We need a small two-wheel robot car kit for school coding clubs, about 3,000 a year. Pupils of twelve and up build it with a screwdriver, a hex key and a small spanner, then program it to find its way round a room. It has to drive at 0.5 m/s or better on level floors, turn on the spot, carry 200 g of the pupils' own stuff on top, and survive driving into walls flat out, because they will. It should spot a wall 2 m away, and look at least 80 degrees to each side without turning the car.

It must fit a storage box 190 mm square and 165 mm high inside, and weigh no more than 700 g empty. It runs on 7.4 V and should give an hour of driving, then recharge without being taken apart. One switch must stop every motor, even with a computer plugged in. Clubs own plenty of add-on boards, so I want the Arduino Uno socket layout: 2.54 mm pitch, rows 48.26 mm apart. They also have spare wheels with the usual 5.4 x 3.7 mm double-flat hole, and those should go on. Tyres, gears and motors wear out, so each must be replaceable by itself.

We're a small sheet-metal and moulding shop that also builds its own electronics. Our moulding press takes pieces up to about 80 mm across, and our tools can have two side slides at most. There are two people on the bench, so whatever isn't left to the pupils has to go together quickly.

---

**What the car has to withstand**

I size for 900 g: the 700 g limit plus the 200 g load.

- Start at 2 m/s²: 0.9 × 2 = 1.8 N, or 1.8 × 0.0325 / 2 = 0.029 N m at each 65 mm wheel.
- Pushing a wall: with four fifths of the weight on the drive wheels and a grip of 0.8, each wheel slips at about 2.8 N, or 0.09 N m.
- Jammed wheel: the motor stalls, and everything in the drive must take that.
- Wall hit at full speed: nothing heavy may slide forward.

**Decisions**

1. **Two driven wheels and a ball in front.** Four driven wheels would scrub in every turn and need two more gearmotors. With two wheels and a caster the car turns about the middle of its axle. The ball sits 76.5 mm ahead of the axle, under the sensor, and the battery also lies ahead of the axle. A caster behind would need the weight behind too, and the car would pitch forward at a hard stop. The price is that a hard start lifts the front. Unloaded, with the centre of mass estimated 16 mm ahead of the axle and 49 mm up, that happens at 9.81 × 16 / 49 = 3.2 m/s², so the software ramps speed at 2. A harder start or a load well behind the axle tips the car back. On the bare tail plate it would lean 16 degrees; a skid 55.5 mm behind the axle and 4.8 mm above the floor stops it at 5. The skid is a standoff with a nylon screw in its end, whose smooth head slides. It hangs higher than the caster's cup, which is 3.6 mm up.

2. **A round deck on a folded tray.** Moulded decks are out, as the press stops at 80 mm. Two flat plates on pillars would still need brackets for the motors. Instead, one blank gives the floor, two walls for the gearmotors and two flanges for the deck. Both sheets are 1.52 mm 5052 aluminium, about 175 g together. Even 0.8 mm steel would weigh about 270 g and bring the car from 620 to 715 g. The deck is 170 mm across, and the tray's nose is flush with its front edge, so both meet the wall.

3. **A 120:1 gearbox with the motor lying fore and aft.** A 130-size motor turns at 24,000 rpm. On a 65 mm wheel, 0.5 m/s needs 147 rpm, so the ratio may be 163:1 at most. Stages of 30/8, 36/9, 30/15 and 36/9 give 120:1, 200 rpm and 0.68 m/s. Torque is 0.08 N m rated, against 0.029 for the start, and 0.19 stalled.
   A motor parallel to the axle would save the crown gear, but two such drives would fill about 88 of the 104 mm between the walls. With the crown gear, 48 mm stays free between the shaft ends, so a thumb can back the shaft while a wheel is pushed on.

4. **Gears sized for the jammed wheel.** The last stage carries 0.19 / 0.0092 = 20.7 N. On 3.5 mm of face at module 0.5, with a form factor of 0.29, that is 41 MPa in the acetal pinion, against about 65 at yield. A sudden jam adds the shock of the spinning rotor, which has to be worked out before release; if it's too much, the teeth must be wider. The output gear and shaft are one piece of glass-filled nylon. The crown gear and the two compound gears turn on that shaft and on one 2 mm steel pin. Greased plain bores serve as bearings, from 200 rpm at the shaft to 6,400 at the crown gear.

5. **Wheels that go on by hand.** The shaft ends carry the 5.4 x 3.7 mm double flat. Four small ribs in our own hub make it 0.1 mm tight, which should do without a screw; how much of that grip the ABS loses by creep has to be tested. The motor bolts have button heads 1.65 mm high, which leaves 1.35 mm to the rim; a 2.4 mm pan head would leave 0.6.

6. **An ultrasonic ranger on a servo.** Infrared depends on the wall's colour and on sunlight. A standard servo turns the head 90 degrees each way. Its torque, 0.12 N m rated, is far more than a 30 g head needs; I take this size for its four M3 screws, like those in the rest of the kit. The head sweeps a radius of about 33.6 mm. The charging socket stands 40.9 mm from the pan axis, so an 11 mm plug clears the head by under 2 mm. Rubber rings hold the two transducers and, through them, the ranger's board.

7. **One controller board.** A bought Uno with a motor board on top would occupy the sockets that the clubs want free. Ours has the Uno sockets, two motor bridges, a 5.3 V converter, a radio socket and screw terminals, on 10 mm standoffs.

8. **A pack that stays put.** The 1,500 mAh pack lies across the car between two foam strips. If the car stops from 0.68 m/s within 2 mm, the 78 g pack pushes with 0.078 × 0.68² / 0.004 = 9 N. Foam friction alone is too close to that, so a hook-and-loop strap passes through the floor and pulls the pack onto a third strip.

9. **One toggle switch for stop and charge.** It joins the pack either to the controller or to the charger, never to both. USB feeds only the logic supply, so it can't move a motor.

**Leads**

- Battery leads are 22 AWG for 3.1 A with everything stalled. They end in a barrel plug and screw adapter ahead of the pack.
- Motor and supply leads pass the deck through grommets.
- Four ranger jumpers and the servo lead form a tied loop above the deck. The jumpers' slack lets the head turn.

**Making**

- Deck and tray: laser cut and anodised black. The tray's flanges are bent before its walls. The lower motor-bolt holes lie too near a bend and are drilled afterwards.
- Sensor bracket: sawn from 6063 angle, milled and anodised.
- Gearbox halves and rims: ABS. Gears: acetal, except the nylon motor pinion and the output gear in glass-filled nylon. All have draft or short straight teeth, and of these only the rim needs slides, two of them.
- Motor strap: clear polypropylene, with a slide for each window.
- Tyres and sensor rings: pressed rubber, two slides each.
- Boards: FR4, soldered here.
- Spanner: laser cut from 1.5 mm steel and deburred. It's packed loose, so it isn't modelled.
- Bought: motors, servo, caster, pack, charger, switch, connectors and fasteners.

**Assembly and service**

1. On our bench: press in the clinch nuts, close the gearmotors with two screws each, and solder the boards and the leads of the motors, switch and charging socket.
2. Bolt the gearmotors to the walls; moulded traps hold the nuts. Snap on the motor straps and fit the caster and the skid.
3. Stick in the foam, push in the pack from the front and strap it.
4. Fit the servo, switch, socket, charger and standoffs to the deck. Feed the leads through and screw the deck down.
5. Fit the controller, head, ranger and jumpers.
6. Stretch on the tyres and push on the wheels.

A tyre peels off. For a gear or motor, pull the wheel and strap, undo two bolts and open the case. A spare motor has to come with its pinion pressed on and its leads soldered.

**Check against the brief**

- Box: met, 170 x 170 mm in 190 square, and about 149 mm of 165 to the top of the wire loop. The loop gives way; the stiff parts end at 121.5 mm.
- Mass: 620 g estimated; to be weighed.
- 200 g load: to be tested. It belongs ahead of the axle, where the free deck is mainly a strip about 35 mm wide along the left side. A load well behind the axle or a harder start drops the tail onto the skid.
- Speed: 0.68 m/s unloaded; to be tested with the load.
- Turning on the spot: met, but the nose sweeps a 191 mm circle.
- View to the sides: met, 90 degrees for the 80 asked. Wall at 2 m: to be tested.
- One hour: 1.5 Ah / 1.2 A = 75 min with both motors at rated torque; to be tested.
- 7.4 V supply: met, by a pack of two 3.7 V cells in series.
- Charging in place: met, from a 9 to 15 V adapter.
- Stop switch: met by the wiring.
- Uno layout: met, with 2.54 mm pitch and rows 48.26 mm apart, for full-width add-ons too. The signal pins stand 4.3 mm ahead of the socket row, so their plugs clear an add-on's edge by 0.5 mm; at 2.8 mm they would overlap it by 1 mm.
- Spare wheels: made to the nominal size; fit to be tried. Our own hub's push of about 60 N is an estimate, and its socket pin is set after the first shots.
- Wall hits: to be tested.
- Pupils' tools: met. Nuts and standoffs run from 4 to 11 mm across flats, more than one ordinary small spanner covers, so the kit brings its own flat one with all five sizes.
- Separate spares: missed for the motor pinion, which is changed together with its motor; otherwise met. Changing it alone would take a puller and a press: may the two stay one spare?
- Press size and slides: met. The largest moulded piece is the 65 mm tyre, under the press's 80, and no tool has more than the two slides allowed.
- Quick bench work: to be timed on a first batch, to see whether two people can keep up with 3,000 kits a year.
- Electronics: missed. With all motors held stalled, one diode would reach an estimated 142 °C of its 150. The motors' fuses should open first; that and the bridges' switching delay need a bench test. 142 °C is too close to the limit and would burn a finger: the diode needs more copper to cool it and a vented cover, and the sizes of both have to be worked out. As the cover also holds heat in, both must be measured in a full stall with the motors' fuses bridged.

The model that follows doesn't yet have the cooled and covered diode, which holds up its release. Its controller board also lacks the processor, the motor bridges, the converter, the regulator, the fuses and the USB socket, and the ranger's board lacks its chips; all these have still to be placed.

design.py (build123d, millimetres) builds the pieces and their assembly, and ends with product, the parts list, where each made piece names the folder of its shop programs. Its other words: bodies: what moves as one, the first standing still; joins: how the copies of a body hold; joints: a tree, each at 0 in the pose drawn; holds_by: the pair that keeps a setting, or hand, or load; couples: gears, screws, belts and cables; rolls: how it runs on the floor; cables: drawn only; order: each copy with the way it comes from, and how far; show: about six seconds of the product at work; slack: loose by nature, but captive; along: threaded on before the wire is fixed; in_place: wound, tied or threaded where it sits; carries: the load of its use; yearly: how many are made in a year; spec: the ratings, loads, sizes and flows of such a product; drives: what moves each axis; tools: tool points with their payload. Part 1 of 2:

FILE: design.py
"""Round two-wheel robot car kit. It drives toward -x; its left wheel is at -y."""
import math

from build123d import *


# ---- Sheet and fasteners
SHEET = 1.52  # 0.060 in 5052 sheet
BEND_R = SHEET
BEND_OUT = BEND_R + SHEET
M3_CLEAR, M2_CLEAR, CLINCH_HOLE = 3.4, 2.2, 4.2
PAN_HEADS = {2: (4.0, 1.6), 3: (5.6, 2.4)}  # ISO 7045: diameter, height
NUTS = {2: (4.0, 1.6, 2.2), 3: (5.5, 2.4, 4.0)}  # ISO 10511: across flats, height of the hexagon, height with the insert
BUTTON_HEAD = (5.7, 1.65, 2)  # ISO 7380 M3: diameter, height, key

# ---- Axes
AXLE_X, AXLE_Z, TRACK = 10.5, 32.5, 139
PAN_X, PAN_RANGE = -47, 90
CASTER_X = -66
SPOKE_ANGLE = 86

# ---- Top deck
DECK_D, DECK_TOP = 170, 74
DECK_Z = DECK_TOP - SHEET
RIM_SLOTS, RIM_SLOT_R, RIM_SLOT = 12, 75, (32, 3.5)
DECK_SCREWS = [(AXLE_X + dx, y) for dx in (-25.4, 25.4) for y in (-44.8, 44.8)]
SIDE_SLOT, SIDE_SLOT_Y = (45.5, 4.5), 21.2
SPARE_HOLES = [(x, side * y) for x, y in ((58.4, 38.6), (8, 44.8)) for side in (-1, 1)]
SWITCH_AT, SWITCH_HOLE, SWITCH_PIVOT, SWITCH_THROW = (-36.3, 50), 6.2, 6, 20
JACK_AT, JACK_HOLE = (-32.5, 38.2), 8.2  # the head swings past an 11 mm plug
LEAD_SLOT_AT, LEAD_SLOT = (32, 30), (40, 8)  # for the motor leads
SUPPLY_GROMMET_L, GROMMET_WALL, GROMMET_LIP = 13, 0.7, 0.7  # where battery current passes the deck

# ---- Lower chassis
PLATE_Z = 17.2
PLATE_TOP = PLATE_Z + SHEET
NOSE_X, NOSE_R = -12, 73
WING_X, WING_CORNER = -27.5, 3  # the nose's rear edge, ahead of the tyres
WALL_X0, WALL_L, WALL_Y, FLANGE_W = -24, 66, 53.5, 14
WALL_X1 = WALL_X0 + WALL_L
FLOOR_Y = WALL_Y - SHEET - BEND_R  # where the bends begin
RELIEF_Y = FLOOR_Y - 1.5
TAIL_R = 75
NOSE_SLOT_R, NOSE_SLOT_W, NOSE_SLOT_ARC, NOSE_SLOT_ANGLES = 67.5, 3.5, 23, (31.5, 60)
CASTER_HOLE, CASTER_PITCH = 31, 38
NOSE_NUTS = [(-53, -29.5), (-53, 29.5)]
SKID_AT = (66, 0)  # a standoff under the tail; a car that tips back slides on the nylon screw in its end
PILOT_HOLE, PEG_HOLE = 8, 4.4  # for the gearbox's bearing boss and peg
STRAP_NOTCH = (4, 12)  # in each wall's rear edge, so that the motor's strap goes on and off

# ---- Gearbox, 120:1, with greased teeth and bores: x along the motor, z along the output shaft toward the wheel
CASE_W, CASE_HALF, CASE_WALL, CASE_END, CASE_NOSE_R = 22.5, 9.5, 1.2, 26.5, 5
CEILING = CASE_HALF - CASE_WALL
INNER_CORNER, OUTER_CORNER = 0.6, 0.3  # between wall and ceiling; the output gear runs close to the outer half's
DRAFT, FINE_DRAFT = 1, 0.55  # on walls, and on shafts, bores and ribs
CRADLE_END, CRADLE_FLAT = 38, 8.5
CASE_BOLTS, MOTOR_BOLT_L = [(20, -8.75), (20, 8.75)], 25  # TT gearmotor pattern
CASE_SCREWS = [(23.3, -5.6), (23.3, 5.6)]
CASE_SCREW_SEAT, CASE_SCREW_BORE = 7.5, 4.1
CASE_PEGS = [(-8.5, -8.5), (-8.5, 8.5)]
PEG_SOCKET, PEG_SLOT_L = 1.6, 1.9  # slots that point at the gear pin: the pin centres the halves, and the pegs keep them from turning
PEG_CORING_D, PEG_CORING_L = 1.8, 5.3  # behind each peg, against sink
CASE_CORINGS = [(23.9, -8.9), (23.9, 8.9)]
NUT_TRAP, NUT_TRAP_Y, NUT_TRAP_H = (9.6, 6.4), 7, 2
TAB_L, TAB_W, TAB_HALF = 5, 5, 1.3
LUG_X, LUG_L, LUG_W, LUG_H = 31, 2.5, 5.6, 0.85
PILOT_H = 1.3
SHAFT_D, SHAFT_FLATS, SHAFT_HALF, SHAFT_FLAT_L, SHAFT_CORE = 5.5, 3.76, 18.2, 7, 2.1  # drafted to the TT shaft's 5.4 x 3.7 in the hub
SHAFT_CORE_L, BEARING_PLAY = 17.2, 0.2  # cored nearly through, so that no void forms where it bends
PIN_X, PIN_D, PIN_L, PIN_Z = 11.5, 2, 18, -8.4
PIN_SEAT, GEAR_BORE = PIN_D + 0.04, PIN_D + 0.1  # the ground pin lies trapped between the halves
MODULE, PRESSURE_ANGLE, THINNING, ROOT_ROUND = 0.5, 20, 0.03, 0.23
# teeth, profile shift, tip radius, root radius; the contact ratio stays over 1.05 with all 0.27 of the bearings' play taken up
MOTOR_PINION, SMALL_PINION, LOOSE_PINION = (8, 0.4, 2.6, 1.58), (9, 0.5, 2.95, 1.72), (15, 0.5, 4.51, 3.32)
LARGE_WHEEL, SMALL_WHEEL = (36, 0, 9.68, 8.44), (30, 0, 8.1, 6.88)
CROWN_TEETH, CROWN_R = 30, 8.3
CROWN_TOOTH = [(7.2, 1.0, 0.44), (8.25, 1.42, 0.34)]  # radius, width at the root, width at the tip
CROWN_Z = (-4.4, -2.8, -1.75, 2.9)  # back, tooth root, tooth tip, end of its pinion, which keeps the upper gear off the motor's
CROWN_HUB_R, CROWN_HUB_Z = 3.05, -1.05  # its pinion's teeth end in a hub, just under the loose gear
CROWN_PLAY, CROWN_REST_X, CROWN_REST_D = 0.05, 7.2, 1.6  # a post backs the crown under the motor's pinion
LOOSE_Z = (-0.8, 2.2, 4.4)  # back, step, end of its pinion
UPPER_Z = (2.95, 4.3, 8.15)
OUTPUT_Z = (4.5, 8, 8.2)  # the wheel's faces, its thrust collar
END_PLAY = 0.1
PINION_X, PINION_L = 16.2, 5.4
# 130-size motor
MOTOR_X, MOTOR_D, MOTOR_FLATS, MOTOR_CAN, MOTOR_L = 26.57, 20, 15, 20, 25
MOTOR_BOSS, MOTOR_SHAFT_D, MOTOR_SHAFT_L, MOTOR_TAG_Y, MOTOR_TAG_L = 6, 2, 9.5, 6, 2.5
KNURL_D, KNURL_L, KNURL_RIDGES = 2.15, 3.5, 12
STRAP_W, STRAP_T, STRAP_TIP, STRAP_HALF = 8.6, 0.85, 28.3, 8.4
STRAP_FLARE = 3  # degrees by which its edges spread toward the tips, where the mould shuts
STRAP_END = MOTOR_X + MOTOR_L
STRAP_WINDOW = (LUG_L + 1, LUG_W + 0.6)
GEARBOX_Y = WALL_Y - SHEET - CASE_HALF

# ---- Wheel: z outward from the middle of the tyre
TYRE_D, TYRE_W, TYRE_WALL, TYRE_SHOULDER, TYRE_STRETCH = 65, 26, 2.2, 3.5, 0.5
TREAD_SLOTS, TREAD_W, TREAD_DEPTH, TREAD_SLANT = 32, 1.2, 1, 15
TREAD_RINGS = (-4.5, 0, 4.5)
RIM_D, RIM_LIP, SEAT_D, BARREL_R = 52.5, 1.5, 49.4, 22.8
SPOKES, SPOKE_ROOT, SPOKE_TIP, SPOKE_WALL, SPOKE_FACE, SPOKE_EDGE, VALLEY_R = 5, 7.6, 5.8, 1.4, 12.4, 1, 8
DISH_R, DISH_Z, CAP_R, CAP_Z = 9.5, 10, 5, 11.3
HUB_D, HUB_Z, HUB_PLAY = 8.4, -15, 0.06  # the socket grips by its ribs, so that a hand pushes the wheel on
CRUSH_RIB, CRUSH_W, CRUSH_PITCH = 0.08, 0.6, 2  # two ribs on each flat of the socket make it 0.1 tight
SOCKET_Z = GEARBOX_Y + SHAFT_HALF - TRACK / 2

# ---- Caster
BALL_D, CASTER_D, CASTER_FLANGE, CASTER_MOUTH_Z = 15.875, 28, 1, 3.6

# ---- Standard-size servo, 25-tooth spline: origin on its axis, under its ears
SERVO_L, SERVO_W, SERVO_OFFSET, SERVO_DROP, SERVO_TOP = 40.4, 20, 10, 26.5, 9
EAR_L, EAR_T, EAR_HOLES = 55, 2.5, (49, 10)
SERVO_X = PAN_X + SERVO_OFFSET
SERVO_SCREWS = [(SERVO_X + a * EAR_HOLES[0] / 2, b * EAR_HOLES[1] / 2) for a in (-1, 1) for b in (-1, 1)]
SERVO_WINDOW = (SERVO_L + 0.6, SERVO_W + 0.5)
SERVO_BOSS_TOP, SPLINE_D, SPLINE_TEETH, SPLINE_TOP = 11, 5.9, 25, 15.5
SERVO_LEAD_Z = -23
HORN_D, HORN_T, HORN_HUB, HORN_TOP = 21, 2.5, 9, 17.5
HORN_SCREW_Y = 8.2

# ---- Head
HEAD_Z = DECK_TOP + HORN_TOP
FACE_X, BRACKET_W, BRACKET_H, BRACKET_FOOT, BRACKET_T, BRACKET_CORNER = -58, 63, 30, 15.875, 2, 2.5
HORN_ACCESS = 6.5  # lets the horn screw through
EYE_Y, EYE_H, EYE_HOLE = 18, 15, 19
EYE_Z = HEAD_Z + EYE_H
RING_D, RING_NOSE, RING_BACK_D, RING_BACK = 27, 4, 22, 1.5
TRANSDUCER_D, TRANSDUCER_L, TRANSDUCER_PINS = 16, 10, 10
RANGER_L, RANGER_W, RANGER_X = 54, 22, -52
RANGER_HEADER_AT, RANGER_WAYS = (0, -8.2), 10

# ---- Controller: its sockets lie in the Arduino Uno pattern
PCB, PITCH, PIN_HOLE, LEAD_HOLE, BOARD_HOLE = 1.6, 2.54, 1.0, 1.3, 3.2
STANDOFF_L = 10
BOARD_Z = DECK_TOP + STANDOFF_L
BOARD_TOP = BOARD_Z + PCB
BOARD_OUTLINE = [(-10.3, -45), (28, -45), (33, -48), (53, -48), (56, -45), (72, -45), (72, 47), (-10.3, 47)]
BOARD_CORNER = 2.5
BOARD_SCREWS = [(1, -31.2), (44.2, 20.5), (6.5, 31), (56.5, -5.5)]
DIGITAL_X, ANALOG_X = 1, 49.26
# middle and ways of each single row; all run along y
SOCKETS = {"upper digital": ((DIGITAL_X, -15.27), 10), "lower digital": ((DIGITAL_X, 9.11), 8), "power": ((ANALOG_X, -8.67), 8),
           "analog": ((ANALOG_X, 11.65), 6), "radio": ((69, 34), 7)}
# middle, ways and rows of each field of pins
PIN_FIELDS = {"digital": ((-5.8, -6), 14, 3), "analog": ((56, 10.4), 8, 3), "debug": ((64.3, -26.8), 3, 2),
              "program": ((23.86, 19.4), 2, 3), "bus": ((56.5, 30.5), 2, 4)}
STRIP_H, PIN_H, PIN_W, TAIL_L, SOCKET_H, HOUSING_L = 2.5, 8.5, 0.64, 3, 8.5, 14
TERMINAL_PITCH, TERMINAL_DEPTH, TERMINAL_H, TERMINAL_MOUTH_Z = 5.08, 7.6, 10, 3.2
# middle, and the turn that points the mouths outward
TERMINALS = {"servo": ((0.7, -39.6), 0), "battery": ((9.6, 41.5), 180), "right": ((20.4, 41.5), 180), "left": ((43.7, 41.5), 180)}
BUTTONS = [(66, -2), (66, -14.5), (56.5, -14.5), (56.5, -25.5), (65, -37.5)]
RESET_AT, RESET_CASE = (64.5, 11), (5.2, 5.2, 0.8)  # a flat switch without a cap, behind the analogue pins
SLIDER_AT, SLIDER_CASE, SLIDER_PITCH = (45.2, 34), (12, 6.4, 3.6), 4  # the motors' own switch
SLIDER_KNOB, SLIDER_TRAVEL = (3.2, 3.2, 4.5), 2.4
SERVO_PIN, ECHO_PIN, TRIGGER_PIN = 8, 3, 2  # pins from SERVO_PIN up have the servo rail beside them, the lower ones the logic's 5 V

# ---- Battery: pushed in from the front between the two walls, with its right end down
BATTERY_L, BATTERY_W, BATTERY_T, BATTERY_EDGE = 98, 29, 12, 1.2
BATTERY_X, BATTERY_TILT, BATTERY_CLEAR = -21, 12, 2  # its low end stays that far off the floor
SLEEVE_RIM, SLEEVE_RECESS = 1.5, 0.8  # the shrink sleeve turns in over each end
PAD_W, PAD_H, PAD_T, PAD_BITE = 12, 30, 6, 0.3  # a foam strip inside each wall, which the pack squeezes by 30%
PACK_STRAP_Y, PACK_STRAP_W, PACK_STRAP_T = 13, 10, 0.8  # a hook-and-loop strap behind the adapter keeps the pack in when the robot hits a wall
PACK_STRAP_SLOT = (13, 3)  # in the floor, ahead of the pack and behind it
CUSHION_L, CUSHION_W = 28, 12  # a foam strip under the strap, which draws the pack a quarter into it
ADAPTER_AT, ADAPTER_DIP, ADAPTER_ROLL, ADAPTER_L, PLUG_L = (-45.9, 29.2, 43.8), 16.5, 60, 33, 33  # 5.5 x 2.1 barrel connectors
ADAPTER_BLOCK, ADAPTER_BODY, ADAPTER_NECK = (10.2, 10, 11), 16, (5.9, 5)
CHARGER_AT, CHARGER = (5, 14), (25, 17, 5)  # under the deck

# ---- Wires
SIGNAL_D, MOTOR_WIRE_D, POWER_D = 1.2, 1.3, 1.6
BUNDLE_AT, BUNDLE_R = Vector(-10.5, 4, 128), 2.8

UP = (Align.CENTER, Align.CENTER, Align.MIN)
DOWN = (Align.CENTER, Align.CENTER, Align.MAX)


def polar(radius, degrees):
    return radius * math.cos(math.radians(degrees)), radius * math.sin(math.radians(degrees))


def lean(height, degrees=DRAFT):
    """How far a drafted wall of that height leans."""
    return height * math.tan(math.radians(degrees))


def row(count, pitch=PITCH):
    return [(k - (count - 1) / 2) * pitch for k in range(count)]


def pin_grid(middle, ways, rows=1):
    return [(middle[0] + x, middle[1] + y) for x in row(rows) for y in row(ways)]


def turned_section(points, radii=None):
    """A half section in the XZ plane through (r, z) points; radii rounds the corners of those numbers."""
    with BuildSketch() as section:
        Polygon(*points, align=None)
        for k, radius in (radii or {}).items():
            fillet(section.vertices().sort_by_distance((*points[k], 0))[0], radius)
    return Plane.XZ * section.sketch


# ======================================================================== chassis
def deck_outline():
    with BuildSketch() as flat:
        Circle(DECK_D / 2)
        with PolarLocations(RIM_SLOT_R, RIM_SLOTS):
            SlotOverall(*RIM_SLOT, rotation=90, mode=Mode.SUBTRACT)
        with Locations((SERVO_X, 0)):
            RectangleRounded(*SERVO_WINDOW, 0.8, mode=Mode.SUBTRACT)
        with Locations((SERVO_X, -SIDE_SLOT_Y), (SERVO_X, SIDE_SLOT_Y)):
            SlotOverall(*SIDE_SLOT, mode=Mode.SUBTRACT)
        with Locations(LEAD_SLOT_AT):
            SlotOverall(*LEAD_SLOT, mode=Mode.SUBTRACT)
        with Locations(*DECK_SCREWS, *SERVO_SCREWS, *BOARD_SCREWS, *SPARE_HOLES):
            Circle(M3_CLEAR / 2, mode=Mode.SUBTRACT)
        for at, hole in ((SWITCH_AT, SWITCH_HOLE), (JACK_AT, JACK_HOLE)):
            with Locations(at):
                Circle(hole / 2, mode=Mode.SUBTRACT)
    return flat.sketch


def make_top_deck():
    with BuildPart() as deck:
        extrude(deck_outline(), SHEET)
    return deck.part


def floor_outline():
    """The lower plate between its bends."""
    with BuildSketch() as flat:
        with Locations((NOSE_X, 0)):
            Circle(NOSE_R)
        with Locations((WING_X, 0)):
            Rectangle(DECK_D, DECK_D, align=(Align.MIN, Align.CENTER), mode=Mode.SUBTRACT)
        fillet(flat.vertices().group_by(Axis.X)[-1], WING_CORNER)
        with Locations((WING_X, 0)):
            Rectangle(DECK_D, 2 * RELIEF_Y, align=(Align.MIN, Align.CENTER))
        with Locations((WALL_X0, 0)):
            Rectangle(WALL_L, 2 * FLOOR_Y, align=(Align.MIN, Align.CENTER))
        with BuildSketch(mode=Mode.INTERSECT):
            Circle(TAIL_R)
            with Locations((WALL_X1, 0)):
                Rectangle(DECK_D, DECK_D, align=(Align.MAX, Align.CENTER))
        fillet([v for v in flat.vertices() if v.X > WALL_X1 + 1 and abs(v.Y) > 1], 6)
        fillet([v for v in flat.vertices() if math.isclose(abs(v.Y), RELIEF_Y) and v.X < WALL_X1 + 1], 1)
        for angle in NOSE_SLOT_ANGLES:
            for side in (-1, 1):
                with BuildLine(mode=Mode.PRIVATE):
                    arc = CenterArc((NOSE_X, 0), NOSE_SLOT_R, 180 + side * angle - NOSE_SLOT_ARC / 2, NOSE_SLOT_ARC)
                SlotArc(arc, NOSE_SLOT_W, mode=Mode.SUBTRACT)
        with Locations((CASTER_X, 0)):
            Circle(CASTER_HOLE / 2, mode=Mode.SUBTRACT)
            with Locations((0, -CASTER_PITCH / 2), (0, CASTER_PITCH / 2)):
                Circle(M3_CLEAR / 2, mode=Mode.SUBTRACT)
        with Locations(SKID_AT):
            Circle(M3_CLEAR / 2, mode=Mode.SUBTRACT)
        with Locations(*NOSE_NUTS):
            Circle(CLINCH_HOLE / 2, mode=Mode.SUBTRACT)
        with Locations((BATTERY_X, PACK_STRAP_Y)):
            with GridLocations(BATTERY_W + PACK_STRAP_SLOT[1], 0, 2, 1):
                SlotOverall(*PACK_STRAP_SLOT, rotation=90, mode=Mode.SUBTRACT)
    return flat.sketch


def make_lower_chassis():
    """Floor, two walls and their flanges from one blank; z = 0 is its underside."""
    height, axle = DECK_Z - PLATE_Z, AXLE_Z - PLATE_Z
    with BuildPart() as chassis:
        with BuildSketch(Plane.YZ.offset(WALL_X0)):
            with Locations((0, height / 2)):
                RectangleRounded(2 * WALL_Y, height, BEND_R + SHEET)
                RectangleRounded(2 * (WALL_Y - SHEET), height - 2 * SHEET, BEND_R, mode=Mode.SUBTRACT)
            with Locations((0, height)):
                Rectangle(2 * (WALL_Y - FLANGE_W), height, mode=Mode.SUBTRACT)
        extrude(amount=WALL_L)
        with Locations(*[(x, y, height) for x, y in DECK_SCREWS]):
            Hole(CLINCH_HOLE / 2, SHEET)
        with BuildSketch(Plane.XZ):
            with Locations((AXLE_X, axle)):
                Circle(PILOT_HOLE / 2)
                with Locations((PIN_X, 0)):
                    Circle(PEG_HOLE / 2)
                with Locations(*CASE_BOLTS):
                    Circle(M3_CLEAR / 2)
            with Locations((WALL_X1, axle)):
                RectangleRounded(2 * STRAP_NOTCH[0], STRAP_NOTCH[1], 0.8)
        extrude(amount=WALL_Y, both=True, mode=Mode.SUBTRACT)
        Box(2 * DECK_D, 2 * FLOOR_Y, SHEET, align=UP, mode=Mode.SUBTRACT)
        extrude(floor_outline(), SHEET, dir=(0, 0, 1))
    return chassis.part


# ======================================================================== gearbox
def gear_outline(teeth, shift, tip, root):
    """Involute teeth with fully rounded roots, the first on +x."""
    pressure = math.radians(PRESSURE_ANGLE)
    pitch = MODULE * teeth / 2
    base = pitch * math.cos(pressure)
    thickness = MODULE * (math.pi / 2 + 2 * shift * math.tan(pressure)) - THINNING

    def half_angle(radius):
        angle = math.acos(min(base / radius, 1))
        return math.degrees(thickness / 2 / pitch + math.tan(pressure) - pressure - math.tan(angle) + angle)

    form = root + ROOT_ROUND
    start = max(base, form)
    flank = [start + (tip - start) * (k / 4) ** 1.5 for k in range(5)]
    with BuildLine() as tooth:
        for side in (-1, 1):
            Spline(*[polar(r, side * half_angle(r)) for r in flank])
            if form < base:
                Line(*[polar(r, side * half_angle(r)) for r in (form, base)])
        Line(polar(tip, -half_angle(tip)), polar(tip, half_angle(tip)))
        ThreePointArc(polar(form, half_angle(form)), polar(root, 180 / teeth), polar(form, 360 / teeth - half_angle(form)))
    with BuildSketch() as outline:
        make_face([edge.rotate(Axis.Z, 360 * k / teeth) for k in range(teeth) for edge in tooth.edges()])
    return outline.sketch


def flatted(diameter, flats, z=0):
    """A circle with two flats, square to y."""
    with BuildSketch(Plane.XY.offset(z)) as section:
        Circle(diameter / 2)
        Rectangle(diameter + 1, flats, mode=Mode.INTERSECT)
    return section.sketch


def shaft_d(z):
    """The output shaft thins by its draft both ways from its gear."""
    return SHAFT_D - 2 * lean(max(z - OUTPUT_Z[2], OUTPUT_Z[0] - z, 0), FINE_DRAFT)


def case_outline(inset=0.0):
    with BuildSketch() as outline:
        with Locations((-CASE_W / 2 + inset, 0)):
            Rectangle(CASE_W / 2 + CASE_END - 2 * inset, CASE_W - 2 * inset, align=(Align.MIN, Align.CENTER))
        fillet(outline.vertices().group_by(Axis.X)[0], CASE_NOSE_R - inset)
    return outline.sketch


def gear_room(corner):
    """The hollow of a case half, between the columns that carry pegs, bolts and screws."""
    with BuildPart() as room:
        extrude(case_outline(CASE_WALL), CEILING, taper=DRAFT)
        fillet(room.edges().group_by(Axis.Z)[-1], corner)
        for places, radius in ((CASE_PEGS, 1.9), (CASE_BOLTS, 2.6), (CASE_SCREWS, 2.7), (CASE_CORINGS, 2.4)):
            with Locations(*places):
                Cone(radius, radius + lean(CEILING), CEILING, align=UP, mode=Mode.SUBTRACT)
    return room.part


def cradle_block(start, end, diameter, flat):
    """Half of the motor's flatted round, with draft on both ends."""
    with BuildPart() as block:
        with BuildSketch(Plane.XZ):
            slope = lean(flat, FINE_DRAFT)
            Polygon((start, 0), (end, 0), (end - slope, flat), (start + slope, flat), align=None)
        extrude(amount=diameter, both=True)
        extrude(Plane.YZ * flatted(diameter, diameter + 1), end + 1, mode=Mode.INTERSECT)
    return block.part


def motor_pocket(end=CRADLE_END + 1):
    return cradle_block(CASE_END, end, MOTOR_D + 0.1, MOTOR_FLATS / 2 + 0.05)


def case_half(corner):
    """What both halves share; z = 0 is the joint face."""
    with BuildPart() as half:
        extrude(case_outline(), CASE_HALF, taper=DRAFT)
        fillet(half.edges().group_by(Axis.Z)[-1], 0.8)
        add(cradle_block(CASE_END - 0.8, CRADLE_END, CASE_W - 0.3, CRADLE_FLAT))
        add(gear_room(corner), mode=Mode.SUBTRACT)
        add(motor_pocket(), mode=Mode.SUBTRACT)
        with Locations(Location((CASE_END, 0, 0), (0, 90, 0))):
            Cylinder(MOTOR_BOSS / 2 + 0.05, 2 * (CASE_WALL + 0.3), mode=Mode.SUBTRACT)
        with BuildSketch():
            with Locations((-CASE_W / 2 - TAB_L / 2 + 0.5, 0)):
                RectangleRounded(TAB_L + 1, TAB_W, 0.5)
            with Locations((-CASE_W / 2 - TAB_L / 2 + 0.2, 0)):
                Circle(1.3, mode=Mode.SUBTRACT)
        extrude(amount=TAB_HALF)
        with BuildSketch(Plane.XZ):  # the strap's lug, with its lead-in
            with Locations((LUG_X, CRADLE_FLAT)):
                Polygon((0, 0), (LUG_L, 0), (0.8, LUG_H), (0, LUG_H), align=None)
        extrude(amount=LUG_W / 2, both=True)
        with Locations(*CASE_BOLTS):
            Cone(M3_CLEAR / 2, M3_CLEAR / 2 - 0.1, CASE_HALF, align=UP, mode=Mode.SUBTRACT)
        with Locations(*CASE_CORINGS):
            Cone(1.15, 1.05, 6.5, align=UP, mode=Mode.SUBTRACT)
    return half.part


def make_outer_case():
    with BuildPart() as case:
        add(case_half(OUTER_CORNER))
        with Locations((0, 0, CASE_HALF)):
            Cone(PILOT_HOLE / 2 - 0.1, PILOT_HOLE / 2 - 0.3, PILOT_H, align=UP)
        with Locations((PIN_X, 0, CASE_HALF)):
            Cone(PEG_HOLE / 2 - 0.15, PEG_HOLE / 2 - 0.35, PILOT_H, align=UP)
        Hole((SHAFT_D + BEARING_PLAY) / 2, CASE_HALF + PILOT_H)
        with Locations((PIN_X, 0)):
            Hole(PIN_SEAT / 2, PIN_Z + PIN_L + 0.2)
        with BuildSketch():
            with Locations(*[Location((x, y), math.degrees(math.atan2(y, x - PIN_X))) for x, y in CASE_PEGS]):
                SlotOverall(PEG_SLOT_L, PEG_SOCKET)
        extrude(amount=2.6, mode=Mode.SUBTRACT)
        with Locations(*CASE_SCREWS):
            Cone(M2_CLEAR / 2 + 0.08, M2_CLEAR / 2, CASE_SCREW_SEAT, align=UP, mode=Mode.SUBTRACT)
            with Locations((0, 0, CASE_SCREW_SEAT)):
                Cylinder(CASE_SCREW_BORE / 2, CASE_HALF, align=UP, mode=Mode.SUBTRACT)
    return case.part


def make_inner_case():
    """Lies face down in the gearbox, so that its z is the gears' -z."""
    crown_seat, loose_seat = CROWN_PLAY - CROWN_Z[0], END_PLAY - LOOSE_Z[0]
    with BuildPart() as case:
        add(case_half(INNER_CORNER))
        with Locations((0, 0, loose_seat)):
            Cone(4, 4 + lean(CEILING - loose_seat), CEILING - loose_seat, align=UP)
        with BuildSketch(Plane.XY.offset(loose_seat)):  # the bearing boss opens toward the crown gear
            with Locations((3.2, 0)):
                Rectangle(3.2, 10)
        extrude(amount=crown_seat + 0.4 - loose_seat, taper=DRAFT, mode=Mode.SUBTRACT)
        with Locations((PIN_X, 0, crown_seat)):
            Cone(2.2, 2.2 + lean(CEILING - crown_seat), CEILING - crown_seat, align=UP)
            with Locations((CROWN_REST_X, 0)):
                Cone(CROWN_REST_D / 2, CROWN_REST_D / 2 + lean(CEILING - crown_seat), CEILING - crown_seat, align=UP)
        Cone((shaft_d(0) + BEARING_PLAY) / 2, (shaft_d(-CASE_HALF) + BEARING_PLAY) / 2, CASE_HALF, align=UP, mode=Mode.SUBTRACT)
        with Locations((PIN_X, 0)):
            Hole(PIN_SEAT / 2, -PIN_Z)
        with Locations(*CASE_SCREWS):
            Hole(0.8, 6)
        with Locations(*CASE_PEGS):
            Cone(0.65, 0.77, 2, align=DOWN)
            with Locations((0, 0, CASE_HALF)):
                Cone(PEG_CORING_D / 2 - lean(PEG_CORING_L), PEG_CORING_D / 2, PEG_CORING_L, align=DOWN, mode=Mode.SUBTRACT)
        with BuildSketch(Plane.XY.offset(CASE_HALF)):  # traps that keep the two nuts from turning
            with Locations(*[(x, math.copysign(NUT_TRAP_Y, y)) for x, y in CASE_BOLTS]):
                RectangleRounded(*NUT_TRAP, 0.8)
        extrude(amount=NUT_TRAP_H, taper=DRAFT)
        with BuildSketch(Plane.XY.offset(CASE_HALF + NUT_TRAP_H)):
            with Locations(*CASE_BOLTS):
                RegularPolygon(NUTS[3][0] / 2 + 0.1 + lean(NUT_TRAP_H), 6, major_radius=False, rotation=30)
        extrude(amount=-NUT_TRAP_H, taper=DRAFT, mode=Mode.SUBTRACT)
    return case.part


def make_motor_pinion():
    """Closed at z = 0, and pressed on the knurl of the motor's shaft."""
    floor = MOTOR_X - MOTOR_SHAFT_L - PINION_X
    with BuildPart() as pinion:
        extrude(gear_outline(*MOTOR_PINION), PINION_L, dir=(0, 0, 1))
        with Locations((0, 0, PINION_L)):
            Hole(MOTOR_SHAFT_D / 2 - 0.03, PINION_L - floor)
    return pinion.part


def crown_tooth():
    _, root, tip, _ = CROWN_Z
    with BuildPart() as tooth:
        for radius, wide, narrow in CROWN_TOOTH:
            with BuildSketch(Plane.YZ.offset(radius)):
                Polygon((-wide / 2, root), (wide / 2, root), (narrow / 2, tip), (-narrow / 2, tip), align=None)
        loft(ruled=True)
    return tooth.part


def make_crown_gear():
    back, root, _, end = CROWN_Z
    with BuildPart() as gear:
        with Locations((0, 0, back)):
            Cylinder(CROWN_R, root - back, align=UP)
        tooth = crown_tooth()
        with PolarLocations(0, CROWN_TEETH):
            add(tooth)
        with Locations((0, 0, root)):
            Cone(CROWN_HUB_R + lean(CROWN_HUB_Z - root), CROWN_HUB_R, CROWN_HUB_Z - root, align=UP)
        extrude(Pos(0, 0, CROWN_HUB_Z) * gear_outline(*SMALL_PINION), end - CROWN_HUB_Z, dir=(0, 0, 1))
        Hole(GEAR_BORE / 2)
    return gear.part


def compound_gear(wheel, pinion, levels, bore):
    back, step, end = levels
    with BuildPart() as gear:
        extrude(Pos(0, 0, back) * gear_outline(*wheel), step - back, dir=(0, 0, 1))
        extrude(Pos(0, 0, step) * gear_outline(*pinion), end - step, dir=(0, 0, 1))
        Hole(bore / 2)
    return gear.part


def make_loose_gear():
    return compound_gear(LARGE_WHEEL, LOOSE_PINION, LOOSE_Z, shaft_d(LOOSE_Z[1]) + BEARING_PLAY)


def make_upper_gear():
    return compound_gear(SMALL_WHEEL, SMALL_PINION, UPPER_Z, GEAR_BORE)


def make_output_shaft():
    back, front, collar = OUTPUT_Z
    floor = SHAFT_HALF - SHAFT_CORE_L
    ends = [[(0, way * floor), (SHAFT_CORE / 2 - lean(SHAFT_CORE_L, FINE_DRAFT), way * floor), (SHAFT_CORE / 2, way * SHAFT_HALF),
             (shaft_d(way * SHAFT_HALF) / 2 - 0.3, way * SHAFT_HALF), (shaft_d(way * (SHAFT_HALF - 0.3)) / 2, way * (SHAFT_HALF - 0.3))] for way in (-1, 1)]
    middle = [(SHAFT_D / 2, back), (4, back), (4, collar), (SHAFT_D / 2, collar)]
    root, tip = SHAFT_FLATS / 2, SHAFT_FLATS / 2 - lean(SHAFT_FLAT_L, FINE_DRAFT)
    with BuildPart() as shaft:
        extrude(Pos(0, 0, back) * gear_outline(*LARGE_WHEEL), front - back, dir=(0, 0, 1))
        Hole(SHAFT_D / 2 + 0.5)
        revolve(turned_section(ends[0] + middle + ends[1][::-1]), Axis.Z)
        with BuildSketch(Plane.YZ):  # two flats on each end
            Polygon((root, SHAFT_HALF - SHAFT_FLAT_L), (SHAFT_D, SHAFT_HALF - SHAFT_FLAT_L), (SHAFT_D, SHAFT_HALF), (tip, SHAFT_HALF), align=None)
            mirror(about=Plane.YZ)
            mirror(about=Plane.XZ)
        extrude(amount=SHAFT_D, both=True, mode=Mode.SUBTRACT)
    return shaft.part


def strap_profile(half, end, corner):
    """The strap's inside or outside seen along y, opening toward its tips by the draft."""
    tip = half + lean(STRAP_END - STRAP_TIP, FINE_DRAFT)
    with BuildSketch() as profile:
        Polygon((STRAP_TIP, -tip), (end, -half), (end, half), (STRAP_TIP, tip), align=None)
        fillet(profile.vertices().group_by(Axis.X)[-1], corner)
    return Plane.XZ * profile.sketch


def strap_plan():
    """The strap seen along z."""
    end = STRAP_END + STRAP_T
    tip = STRAP_W / 2 + lean(end - STRAP_TIP, STRAP_FLARE)
    with BuildSketch() as plan:
        Polygon((STRAP_TIP, -tip), (end, -STRAP_W / 2), (end, STRAP_W / 2), (STRAP_TIP, tip), align=None)
    return plan.sketch


def make_motor_strap():
    end = STRAP_END + STRAP_T
    with BuildPart() as strap:
        extrude(strap_profile(STRAP_HALF + STRAP_T, end, 1 + STRAP_T), STRAP_W, both=True)
        extrude(strap_profile(STRAP_HALF, STRAP_END, 1), STRAP_W, both=True, mode=Mode.SUBTRACT)
        with BuildSketch():
            add(strap_plan())
            with Locations((LUG_X, 0)):
                Rectangle(*STRAP_WINDOW, align=(Align.MIN, Align.CENTER), mode=Mode.SUBTRACT)
        extrude(amount=CASE_W, both=True, mode=Mode.INTERSECT)
        with Locations(Location((end, 0, 0), (0, 90, 0))):
            Hole(MOTOR_BOSS / 2 + 0.2, 2 * STRAP_T)
    return strap.part


def make_motor_can():
    """Drawn can with its front bush and two magnets; the shaft points to +z from the face at z = 0."""
    with BuildPart() as can:
        extrude(flatted(MOTOR_D, MOTOR_FLATS), -MOTOR_CAN)
        fillet(can.edges().group_by(Axis.Z)[-1], 0.6)
        extrude(flatted(MOTOR_D - 1.2, MOTOR_FLATS - 1.2, -0.8), -MOTOR_CAN, mode=Mode.SUBTRACT)
        with BuildSketch(Plane.XY.offset(-3)):
            Circle(MOTOR_D / 2 - 0.5)
            Circle(6.8, mode=Mode.SUBTRACT)
            Rectangle(MOTOR_D, 11, mode=Mode.INTERSECT)
        extrude(amount=-12)
        Cylinder(MOTOR_BOSS / 2, 1.6, align=UP)
        Hole(MOTOR_SHAFT_D / 2 + 0.02, 2)
    return can.part


def make_motor_cap():
    """End cap with the rear bush, two leaf brushes and their solder tags."""
    with BuildPart() as cap:
        extrude(flatted(MOTOR_D, MOTOR_FLATS, -MOTOR_CAN), MOTOR_CAN - MOTOR_L)
        fillet(cap.edges().group_by(Axis.Z)[0], 1)
        extrude(flatted(MOTOR_D - 2.4, MOTOR_FLATS - 2.4, -MOTOR_CAN), MOTOR_CAN - MOTOR_L + 1.2, mode=Mode.SUBTRACT)
        with Locations((0, 0, -MOTOR_L)):
            Cylinder(MOTOR_BOSS / 2, 2, align=DOWN)
        with Locations((0, 0, -MOTOR_CAN - 1.5)):
            with PolarLocations(2.15, 2, 90):
                Box(0.25, 10, 2, align=(Align.CENTER, Align.MIN, Align.CENTER))
        extrude(flatted(MOTOR_D, MOTOR_FLATS), -2 * MOTOR_L, mode=Mode.INTERSECT)
        with Locations((0, MOTOR_FLATS / 2, -(MOTOR_CAN + MOTOR_L) / 2)):
            with GridLocations(2 * MOTOR_TAG_Y, 0, 2, 1):
                Box(0.4, MOTOR_TAG_L, 2.2, align=(Align.CENTER, Align.MIN, Align.CENTER))
        Hole(MOTOR_SHAFT_D / 2 + 0.02, 2 * MOTOR_L)
    return cap.part


def make_motor_rotor():
    """Shaft, three-pole stack, windings and commutator."""
    with BuildPart() as rotor:
        with BuildSketch(Plane.XY.offset(-4.5)):
            Circle(6.4)
            Circle(5.3, mode=Mode.SUBTRACT)
            with PolarLocations(6, 3, 60):
                Rectangle(3, 1.8, mode=Mode.SUBTRACT)
            with PolarLocations(3, 3):
                Rectangle(5.4, 2)
        extrude(amount=-9)
        with Locations((0, 0, -9)):
            with PolarLocations(3.2, 3):
                Box(3, 4.8, 12.5)
        with Locations((0, 0, -0.95)):
            Cylinder(2, MOTOR_L - 2.3, align=DOWN)
        with Locations((0, 0, MOTOR_SHAFT_L)):
            Cylinder(MOTOR_SHAFT_D / 2, 37.5, align=DOWN)
        with BuildSketch(Plane.XY.offset(MOTOR_SHAFT_L - 0.5)):  # straight knurl for the pinion
            Polygon(*[polar(KNURL_D / 2 - 0.15 * (k % 2), 180 * k / KNURL_RIDGES) for k in range(2 * KNURL_RIDGES)], align=None)
        extrude(amount=-KNURL_L)
    return rotor.part


# ======================================================================== wheel
def star(inset, reach):
    """The five spokes seen along the axle, the first on +x."""
    root, tip = SPOKE_ROOT / 2 - inset, SPOKE_TIP / 2 - inset
    slope = (SPOKE_ROOT - SPOKE_TIP) / 2 / (BARREL_R - DISH_R)
    with BuildSketch() as outline:
        with PolarLocations(0, SPOKES):
            near, far = root + slope * DISH_R, tip + slope * (BARREL_R - reach)
            Polygon((0, -near), (reach, -far), (reach, far), (0, near), align=None)
        fillet([v for v in outline.vertices() if math.hypot(v.X, v.Y) < reach / 2], VALLEY_R + inset)
    return outline.sketch


def spoke_face(drop, reach):
    """The spokes' front, or their inside that much lower: cap, dish, crown and the fall to the rim."""
    points = [(0, CAP_Z), (CAP_R - 0.5 - drop / 2, CAP_Z), (CAP_R + 0.3 - drop / 2, DISH_Z), (DISH_R - 2.2 + drop / 2, DISH_Z),
              (DISH_R + drop / 2, SPOKE_FACE), (20.2 - drop / 2, SPOKE_FACE), (reach, SPOKE_FACE - (reach - 20.2 + drop / 2) * 1.1)]
    return turned_section([(r, z - drop) for r, z in points] + [(reach, -1), (0, -1)], {4: 1.5, 5: 2})


def spoke_hollow(wall=SPOKE_WALL):
    # The spokes are cored from behind
    with BuildPart() as hollow:
        extrude(star(wall, BARREL_R + 0.6 - wall), SPOKE_FACE, taper=DRAFT)
        revolve(spoke_face(wall, BARREL_R + 2), Axis.Z, mode=Mode.INTERSECT)
    return hollow.part


def make_rim():
    edge, seat, lip = TYRE_W / 2, SEAT_D / 2, RIM_D / 2
    barrel = [(BARREL_R, 0), (BARREL_R + lean(edge), -edge), (lip, -edge), (lip, RIM_LIP - edge - 0.1), (seat, RIM_LIP - edge),
              (seat, edge - RIM_LIP), (lip, edge - RIM_LIP + 0.1), (lip, edge), (seat - 0.3, edge), (BARREL_R + 0.9, edge - 2.6),
              (BARREL_R + 0.2, edge - 3)]
    hub_l, depth = DISH_Z - HUB_Z + 0.3, SOCKET_Z - HUB_Z
    flats = SHAFT_FLATS - 2 * lean(SHAFT_FLAT_L - depth, FINE_DRAFT) + HUB_PLAY
    mouth = flatted(shaft_d(SHAFT_HALF - depth) + HUB_PLAY, flats, HUB_Z)
    with BuildPart() as rim:
        extrude(star(0, BARREL_R + 1), SPOKE_FACE + 1, taper=DRAFT)
        revolve(spoke_face(0, BARREL_R + 2), Axis.Z, mode=Mode.INTERSECT)
        flanks = [face for face in rim.faces() if face.bounding_box().size.Z > DISH_Z]
        fillet([edge for face in flanks for edge in face.edges() if edge.bounding_box().min.Z > 1], SPOKE_EDGE)
        with BuildPart(mode=Mode.SUBTRACT):
            add(spoke_hollow())
            with BuildSketch(Plane.XY.offset(SPOKE_FACE)):  # ribs from the hub to the valleys
                with PolarLocations(7.5, SPOKES, 180 / SPOKES):
                    Rectangle(8, 1.2)
            extrude(amount=-SPOKE_FACE, taper=FINE_DRAFT, mode=Mode.SUBTRACT)
        revolve(turned_section(barrel, {7: 0.6, 8: 0.5}), Axis.Z)
        with Locations((0, 0, HUB_Z)):
            Cone(HUB_D / 2, HUB_D / 2 + lean(hub_l, FINE_DRAFT), hub_l, align=UP)
        extrude(mouth, depth, taper=FINE_DRAFT, mode=Mode.SUBTRACT)
        chamfer(rim.faces().sort_by(Axis.Z)[0].inner_wires()[0].edges(), 0.4)
        with BuildSketch(Plane.YZ):  # the crush ribs, with their lead-in
            crest = flats / 2 - CRUSH_RIB
            Polygon((flats / 2 + 0.1, HUB_Z + 0.5), (crest - lean(1.5, FINE_DRAFT), HUB_Z + 1.5), (crest - lean(depth, FINE_DRAFT), SOCKET_Z),
                    (flats / 2 + 0.1, SOCKET_Z), align=None)
            mirror(about=Plane.YZ)
        ribs = extrude(amount=CRUSH_W / 2, both=True, mode=Mode.PRIVATE)
        with GridLocations(CRUSH_PITCH, 0, 2, 1):
            add(ribs)
        with Locations((0, 0, SOCKET_Z)):
            Cone(1.6, 1.4, CAP_Z - SPOKE_WALL - SOCKET_Z, align=UP, mode=Mode.SUBTRACT)
    return rim.part


def tyre_hollow():
    """The air inside the tyre, with the rim's room."""
    inside, half = TYRE_D / 2 - TYRE_WALL, TYRE_W / 2 - RIM_LIP - 1.2
    return turned_section([(0, -half), (inside, -half), (inside, half), (0, half)], {1: 1.5, 2: 1.5})


def make_tyre():
    radius, edge, bead, lip = TYRE_D / 2, TYRE_W / 2, SEAT_D / 2 - TYRE_STRETCH, RIM_D / 2 + 0.1
    side = [(bead, edge - RIM_LIP), (lip, edge - RIM_LIP), (lip + 0.5, edge - 0.3), (radius, edge - 0.3)]
    with BuildPart() as tyre:
        revolve(turned_section([(r, -z) for r, z in side] + side[::-1], {3: TYRE_SHOULDER, 4: TYRE_SHOULDER}), Axis.Z)
        revolve(tyre_hollow(), Axis.Z, mode=Mode.SUBTRACT)
        with BuildSketch(Plane.XZ):
            with Locations(*[(radius, z) for z in TREAD_RINGS]):
                Rectangle(2 * TREAD_DEPTH, TREAD_W)
        revolve(axis=Axis.Z, mode=Mode.SUBTRACT)
        with PolarLocations(radius + 1 - TREAD_DEPTH, TREAD_SLOTS):
            with Locations(*[Location((0, 0, way * (edge - 3)), (TREAD_SLANT, 0, 0)) for way in (-1, 1)]):
                Box(2, TREAD_W, 7, mode=Mode.SUBTRACT)
    return tyre.part


# ======================================================================== caster
def make_caster_cup():
    """Cup, domed seat and two-hole flange of the bought caster; z = 0 is the floor."""
    radius, ball = CASTER_D / 2, BALL_D / 2
    wall = [(ball - 1.2, CASTER_MOUTH_Z), (radius, CASTER_MOUTH_Z), (radius, PLATE_Z), (radius + 0.4, PLATE_Z), (radius + 0.4, PLATE_TOP - 0.4),
            (radius - 1.2, PLATE_TOP - 0.4), (radius - 2.2, 12), (ball - 1.2, 12)]
    with BuildPart() as cup:
        with BuildSketch(Plane.XY.offset(PLATE_Z)):
            Circle(radius + 2)
            with GridLocations(0, CASTER_PITCH, 1, 2):
                Circle(5)
            make_hull()
            Circle(radius - 0.5, mode=Mode.SUBTRACT)
            with GridLocations(0, CASTER_PITCH, 1, 2):
                Circle(2, mode=Mode.SUBTRACT)
        extrude(amount=-CASTER_FLANGE)
        revolve(turned_section(wall, {1: 4, 4: 0.6, 5: 0.6}), Axis.Z)
        with Locations((0, 0, ball)):
            Sphere(ball + 2.3, 0, 90, align=UP)
            Sphere(ball + 0.05, mode=Mode.SUBTRACT)
    return cup.part


def make_caster_ball():
    with BuildPart() as ball:
        Sphere(BALL_D / 2)
    return ball.part


# ======================================================================== servo and head
def spline_outline(z):
    with BuildSketch(Plane.XY.offset(z)) as outline:
        Polygon(*[polar(SPLINE_D / 2 - 0.25 * (k % 2), 180 * k / SPLINE_TEETH) for k in range(2 * SPLINE_TEETH)], align=None)
    return outline.sketch


def make_servo_case():
    front, rear = SERVO_OFFSET - SERVO_L / 2, SERVO_OFFSET + SERVO_L / 2
    with BuildPart() as case:
        with BuildSketch(Plane.XZ):
            Polygon((front, -SERVO_DROP), (rear, -SERVO_DROP), (rear, SERVO_TOP - 3), (rear - 2.5, SERVO_TOP - 1), (rear - 9, SERVO_TOP - 1),
                    (rear - 10, SERVO_TOP), (front + 2, SERVO_TOP), (front, SERVO_TOP - 3.5), align=None)
        extrude(amount=SERVO_W / 2, both=True)
        with BuildSketch(Plane.XY.offset(-SERVO_DROP)):
            with Locations((SERVO_OFFSET, 0)):
                RectangleRounded(SERVO_L, SERVO_W, 1.2)
        extrude(amount=SERVO_DROP + SERVO_TOP, mode=Mode.INTERSECT)
        for seam in (-3, 6 - SERVO_DROP):  # where the three case parts meet
            with BuildSketch(Plane.XY.offset(seam)):
                with Locations((SERVO_OFFSET, 0)):
                    Rectangle(SERVO_L + 2, SERVO_W + 2)
                    RectangleRounded(SERVO_L - 0.5, SERVO_W - 0.5, 1, mode=Mode.SUBTRACT)
            extrude(amount=0.3, mode=Mode.SUBTRACT)
        with BuildSketch():
            with Locations((SERVO_OFFSET, 0)):
                RectangleRounded(EAR_L, SERVO_W - 1.5, 1.5)
                with GridLocations(*EAR_HOLES, 2, 2):
                    Circle(1.8, mode=Mode.SUBTRACT)
        extrude(amount=EAR_T)
        with BuildSketch(Plane.XZ):  # gussets on the ears
            Polygon((front - 6, EAR_T), (rear + 6, EAR_T), (rear, EAR_T + 2), (front, EAR_T + 2), align=None)
        extrude(amount=0.7, both=True)
        with Locations((0, 0, SERVO_TOP)):
            Cone(7, 6, SERVO_BOSS_TOP - SERVO_TOP, align=UP)
        with Locations((front, 0, SERVO_LEAD_Z)):
            Box(0.5, 6, 3.4)
        with Locations((0, 0, SERVO_BOSS_TOP)):
            Hole(SPLINE_D / 2 + 0.08, 8)
    return case.part


def make_servo_output():
    with BuildPart() as output:
        with Locations((0, 0, SERVO_BOSS_TOP - 7.9)):
            Cylinder(SPLINE_D / 2 + 0.05, 8.4, align=UP)
        extrude(spline_outline(SERVO_BOSS_TOP), SPLINE_TOP - SERVO_BOSS_TOP)
        with Locations((0, 0, SPLINE_TOP)):
            Hole(1.5, 6)
    return output.part


def make_servo_horn():
    with BuildPart() as horn:
        with Locations((0, 0, HORN_TOP)):
            Cylinder(HORN_D / 2, HORN_T, align=DOWN)
            Cylinder(HORN_HUB / 2, HORN_TOP - SERVO_BOSS_TOP - 0.8, align=DOWN)
            Hole(1.6)
            with PolarLocations(HORN_SCREW_Y, 4):
                Hole(M2_CLEAR / 2, HORN_T)
        extrude(spline_outline(SERVO_BOSS_TOP), SPLINE_TOP - SERVO_BOSS_TOP, mode=Mode.SUBTRACT)
    return horn.part


def make_sensor_bracket():
    """Cut from angle; the origin is the middle of its outer corner."""
    with BuildPart() as bracket:
        with BuildSketch(Plane.XZ):
            Rectangle(BRACKET_T, BRACKET_H, align=(Align.MIN, Align.MIN))
            Rectangle(BRACKET_FOOT, BRACKET_T, align=(Align.MIN, Align.MIN))
        extrude(amount=BRACKET_W / 2, both=True)
        fillet(bracket.edges().filter_by(Axis.X).group_by(Axis.Z)[-1], BRACKET_CORNER)
        with BuildSketch(Plane.YZ):
            with Locations((-EYE_Y, EYE_H), (EYE_Y, EYE_H)):
                Circle(EYE_HOLE / 2)
        extrude(amount=BRACKET_T, mode=Mode.SUBTRACT)
        with Locations((PAN_X - FACE_X, 0, BRACKET_T)):
            Hole(HORN_ACCESS / 2, BRACKET_T)
            with GridLocations(0, 2 * HORN_SCREW_Y, 1, 2):
                Hole(M2_CLEAR / 2, BRACKET_T)
    return bracket.part


def make_sensor_ring():
    """Buttons into the bracket and grips a transducer; z = 0 is the bracket's face."""
    bore, neck, back = TRANSDUCER_D / 2 - 0.15, EYE_HOLE / 2 + 0.04, -BRACKET_T - RING_BACK
    section = [(bore, back + 0.5), (bore + 0.5, back), (RING_BACK_D / 2 - 0.7, back), (RING_BACK_D / 2, -BRACKET_T - 0.5), (RING_BACK_D / 2, -BRACKET_T),
               (neck, -BRACKET_T), (neck, 0), (RING_D / 2, 0), (RING_D / 2, 1.2), (bore + 1.6, RING_NOSE), (bore, RING_NOSE)]
    with BuildPart() as ring:
        revolve(turned_section(section, {8: 1.5, 9: 3}), Axis.Z)
    return ring.part


def make_transducer():
    """Stands on z = 0, with a ring grille in front."""
    with BuildPart() as transducer:
        Cylinder(TRANSDUCER_D / 2, TRANSDUCER_L, align=UP)
        chamfer(transducer.edges().group_by(Axis.Z)[-1], 0.4)
        with BuildSketch(Plane.XY.offset(TRANSDUCER_L)):
            for radius in (6.9, 5.1, 3.3):
                Circle(radius)
                Circle(radius - 1, mode=Mode.SUBTRACT)
            with PolarLocations(4.5, 3, 90):
                Rectangle(6, 0.7, mode=Mode.SUBTRACT)
            Circle(1.4)
        extrude(amount=-1.5, mode=Mode.SUBTRACT)
        with GridLocations(0, TRANSDUCER_PINS, 1, 2):
            Cylinder(0.5, TAIL_L, align=DOWN)
    return transducer.part


# ======================================================================== boards and what stands on them
def ranger_outline():
    with BuildSketch() as outline:
        RectangleRounded(RANGER_L, RANGER_W, 1.5)
    return outline.sketch


def make_ranger_board():
    with BuildPart() as board:
        extrude(ranger_outline(), PCB)
        with GridLocations(2 * EYE_Y, TRANSDUCER_PINS, 2, 2):
            Hole(LEAD_HOLE / 2)
        with Locations(RANGER_HEADER_AT):
            with GridLocations(PITCH, 0, RANGER_WAYS, 1):
                Hole(PIN_HOLE / 2)
    return board.part


def controller_outline():
    with BuildSketch() as outline:
        Polygon(*BOARD_OUTLINE, align=None)
        fillet(outline.vertices(), BOARD_CORNER)
    return outline.sketch


def slider_pins():
    return [(SLIDER_AT[0] + dx, SLIDER_AT[1]) for dx in row(3, SLIDER_PITCH)]

def make_controller_board():
    pins = [at for field in (*SOCKETS.values(), *PIN_FIELDS.values()) for at in pin_grid(*field)]
    leads = [(x + dx, y) for (x, y), _ in TERMINALS.values() for dx in row(2, TERMINAL_PITCH)] + slider_pins()
    with BuildPart() as board:
        extrude(controller_outline(), PCB)
        for places, hole in ((BOARD_SCREWS, BOARD_HOLE), (pins, PIN_HOLE), (leads, LEAD_HOLE)):
            with Locations(*places):
                Hole(hole / 2)
    return board.part


def make_socket(ways):
    with BuildPart() as socket:
        Box(PITCH - 0.04, ways * PITCH + 0.4, SOCKET_H, align=UP)
        with GridLocations(0, PITCH, 1, ways):
            Box(PIN_W, 0.3, TAIL_L, align=DOWN)
            with Locations((0, 0, SOCKET_H)):
                Box(1.1, 1.1, 6, align=DOWN, mode=Mode.SUBTRACT)
    return socket.part


def make_pin_strip(ways, rows=1):
    with BuildPart() as strip:
        Box(rows * PITCH - 0.04, ways * PITCH, STRIP_H, align=UP)
        with Locations((0, 0, -TAIL_L)):
            with GridLocations(PITCH, PITCH, rows, ways):
                Box(PIN_W, PIN_W, TAIL_L + PIN_H, align=UP)
    return strip.part


def make_housing(ways):
    """Crimp housing of a lead, for 2.54 mm pins; its ways lie along x."""
    with BuildPart() as housing:
        Box(ways * PITCH - 0.08, PITCH - 0.08, HOUSING_L, align=UP)
        with GridLocations(PITCH, 0, ways, 1):
            Box(PIN_W - 0.02, PIN_W - 0.02, PIN_H - STRIP_H + 0.5, align=UP, mode=Mode.SUBTRACT)
            with Locations((0, 0, HOUSING_L)):
                Box(1.6, 1.6, 2, align=DOWN, mode=Mode.SUBTRACT)
    return housing.part


def make_terminal():
    """Two ways along x, with the mouths toward -y."""
    half = TERMINAL_DEPTH / 2
    with BuildPart() as terminal:
        with BuildSketch(Plane.YZ):
            Polygon((-half, 0), (half, 0), (half, 5), (half - 1.2, TERMINAL_H), (1.2 - half, TERMINAL_H), (-half, 6.2), align=None)
        extrude(amount=TERMINAL_PITCH + 0.1, both=True)
        with GridLocations(TERMINAL_PITCH, 0, 2, 1):
            Cylinder(0.5, TAIL_L, align=DOWN)
            with Locations((0, -half, TERMINAL_MOUTH_Z)):
                Box(3.2, 2 * half, 3.6, mode=Mode.SUBTRACT)
            with Locations((0, 0, TERMINAL_H)):
                Hole(1.8, 1.5)
                Box(3.4, 0.6, 4.4, mode=Mode.SUBTRACT)
    return terminal.part


def make_push_button():
    with BuildPart() as button:
        Box(6, 6, 2.6, align=UP)
        with GridLocations(4.5, 7, 2, 2):
            Box(0.7, 1.4, 0.4, align=UP)
        Cylinder(1.75, 3.2, align=UP)
        with Locations((0, 0, 3.2)):
            Cone(3.3, 3, 3.8, align=UP)
        fillet(button.edges().group_by(Axis.Z)[-1], 0.6)
    return button.part


def make_reset_switch():
    with BuildPart() as switch:
        Box(*RESET_CASE, align=UP)
        chamfer(switch.edges().filter_by(Axis.Z), 1)
        with GridLocations(3.7, 5.4, 2, 2):
            Box(0.5, 1, 0.2, align=UP)
        Cylinder(1, 1.5, align=UP)
    return switch.part


def make_slider_case():
    """The steel frame of a slide switch, with its three pins; the knob's window ends its travel."""
    length, width, height = SLIDER_CASE
    with BuildPart() as case:
        Box(*SLIDER_CASE, align=UP)
        fillet(case.edges().filter_by(Axis.X).group_by(Axis.Z)[-1], 0.5)
        with GridLocations(SLIDER_PITCH, 0, 3, 1):
            Box(0.5, 1, TAIL_L, align=DOWN)
        with Locations((0, 0, height)):
            Box(SLIDER_KNOB[0] + SLIDER_TRAVEL, SLIDER_KNOB[1] + 0.2, 1, align=DOWN, mode=Mode.SUBTRACT)
        with Locations((0, 0, height - 0.5)):
            Box(length - 1, width - 1.2, 1.7, align=DOWN, mode=Mode.SUBTRACT)
    return case.part


def make_slider_knob():
    """z = 0 is the top of its case."""
    with BuildPart() as knob:
        Box(*SLIDER_KNOB, align=UP)
        chamfer(knob.edges().group_by(Axis.Z)[-1], 0.3)
        Box(*SLIDER_KNOB[:2], 1, align=DOWN)
        with Locations((0, 0, -0.55)):
            Box(SLIDER_KNOB[0] + 2 * SLIDER_TRAVEL + 0.2, SLIDER_CASE[1] - 1.3, 1.6, align=DOWN)
    return knob.part


# ======================================================================== supply
def make_battery():
    """Two flat cells in a shrink sleeve, lying along y; the origin is the middle of its underside."""
    with BuildPart() as battery:
        Box(BATTERY_W, BATTERY_L, BATTERY_T, align=UP)
        fillet(battery.edges(), BATTERY_EDGE)
        for side in (-1, 1):  # the open ends of its sleeve
            with BuildSketch(Plane.XZ.offset(side * BATTERY_L / 2)):
                with Locations((0, BATTERY_T / 2)):
                    RectangleRounded(BATTERY_W - 2 * SLEEVE_RIM, BATTERY_T - 2 * SLEEVE_RIM, BATTERY_EDGE)
            extrude(amount=-side * SLEEVE_RECESS, mode=Mode.SUBTRACT)
    return battery.part


def make_battery_pad():
    """A plain strip, with the dent that the pack's end presses into it; the origin is the middle between the two strips."""
    with BuildPart() as pad:
        with Locations((0, WALL_Y - SHEET, 0)):
            Box(PAD_W, PAD_T, PAD_H, align=(Align.CENTER, Align.MAX, Align.CENTER))
        Box(BATTERY_W, BATTERY_L - 2 * PAD_BITE, BATTERY_T, rotation=(-BATTERY_TILT, 0, 0), mode=Mode.SUBTRACT)
    return pad.part


def tilted_section(width, bottom, top):
    """A section in the YZ plane, level below and tilted like the pack above."""
    rise = lean(width / 2, BATTERY_TILT)
    with BuildSketch() as section:
        Polygon((-width / 2, bottom), (width / 2, bottom), (width / 2, top - rise), (-width / 2, top + rise), align=None)
    return Plane.YZ * section.sketch


def make_battery_cushion():
    """A plain strip, with its top as the pack presses it down; z = 0 is the top of the floor."""
    with BuildPart() as cushion:
        extrude(tilted_section(CUSHION_W, 0, PACK_UNDERSIDE + PAD_BITE), CUSHION_L / 2, both=True)
    return cushion.part


def make_battery_strap():
    """Round the pack and through the floor, under which its ends lie on each other; z = 0 is the top of the floor."""
    top = PACK_UNDERSIDE + PACK_HEIGHT
    with BuildPart() as strap:
        extrude(tilted_section(PACK_STRAP_W, -SHEET - 2 * PACK_STRAP_T, top + PACK_STRAP_T), BATTERY_W / 2 + PACK_STRAP_T, both=True)
        fillet(strap.edges().filter_by(Axis.X, reverse=True).filter_by(Axis.Z, reverse=True), PACK_STRAP_T)
        extrude(tilted_section(2 * PACK_STRAP_W, -SHEET, top), BATTERY_W / 2, both=True, mode=Mode.SUBTRACT)
    return strap.part


def make_charger():
    """A small board in a shrink sleeve, on adhesive tape; z = 0 is the tape's face, and its leads leave toward -x."""
    with BuildPart() as charger:
        Box(*CHARGER, align=DOWN)
        fillet(charger.edges().filter_by(Axis.X), 1.5)
    return charger.part


def make_adapter():
    """Barrel socket on a two-way screw terminal; z runs from the terminal's mouths to the socket's."""
    with BuildPart() as adapter:
        with BuildSketch(Plane.XY.offset(7)):
            RectangleRounded(13, 12, 2)
        extrude(amount=ADAPTER_BODY - 7)
        with Locations((0, 0, ADAPTER_BODY)):
            Cone(*ADAPTER_NECK, ADAPTER_L - ADAPTER_BODY, align=UP)
        for z in (18, 20.5, 23):
            with BuildSketch(Plane.XY.offset(z)):
                Circle(7)
                Circle(4.9, mode=Mode.SUBTRACT)
            extrude(amount=1, mode=Mode.SUBTRACT)
        with Locations((0, 0, ADAPTER_L)):
            Hole(2.74, 10)
        Box(ADAPTER_BLOCK[0] - 0.04, *ADAPTER_BLOCK[1:], align=UP, mode=Mode.SUBTRACT)
    return adapter.part


def make_adapter_terminal():
    with BuildPart() as terminal:
        Box(*ADAPTER_BLOCK, align=UP)
        with GridLocations(TERMINAL_PITCH, 0, 2, 1):
            Box(3.2, 3.6, 3, align=UP, mode=Mode.SUBTRACT)
            with Locations(Location((0, 5, 3.5), (-90, 0, 0))):
                Hole(1.7, 1.5)
    return terminal.part


def make_barrel_plug():
    """The barrel points to -z from the shoulder."""
    section = [(0, -9.5), (2.4, -9.5), (2.75, -9.1), (2.75, 0), (4.6, 0), (4.6, 16), (3.8, 20), (2.6, PLUG_L), (0, PLUG_L)]
    with BuildPart() as plug:
        revolve(turned_section(section, {4: 0.8}), Axis.Z)
        for k in range(4):  # ribs of the strain relief
            with BuildSketch(Plane.XY.offset(21.5 + 2.7 * k)):
                Circle(5)
                Circle(2.8 - 0.2 * k, mode=Mode.SUBTRACT)
            extrude(amount=1.2, mode=Mode.SUBTRACT)
    return plug.part
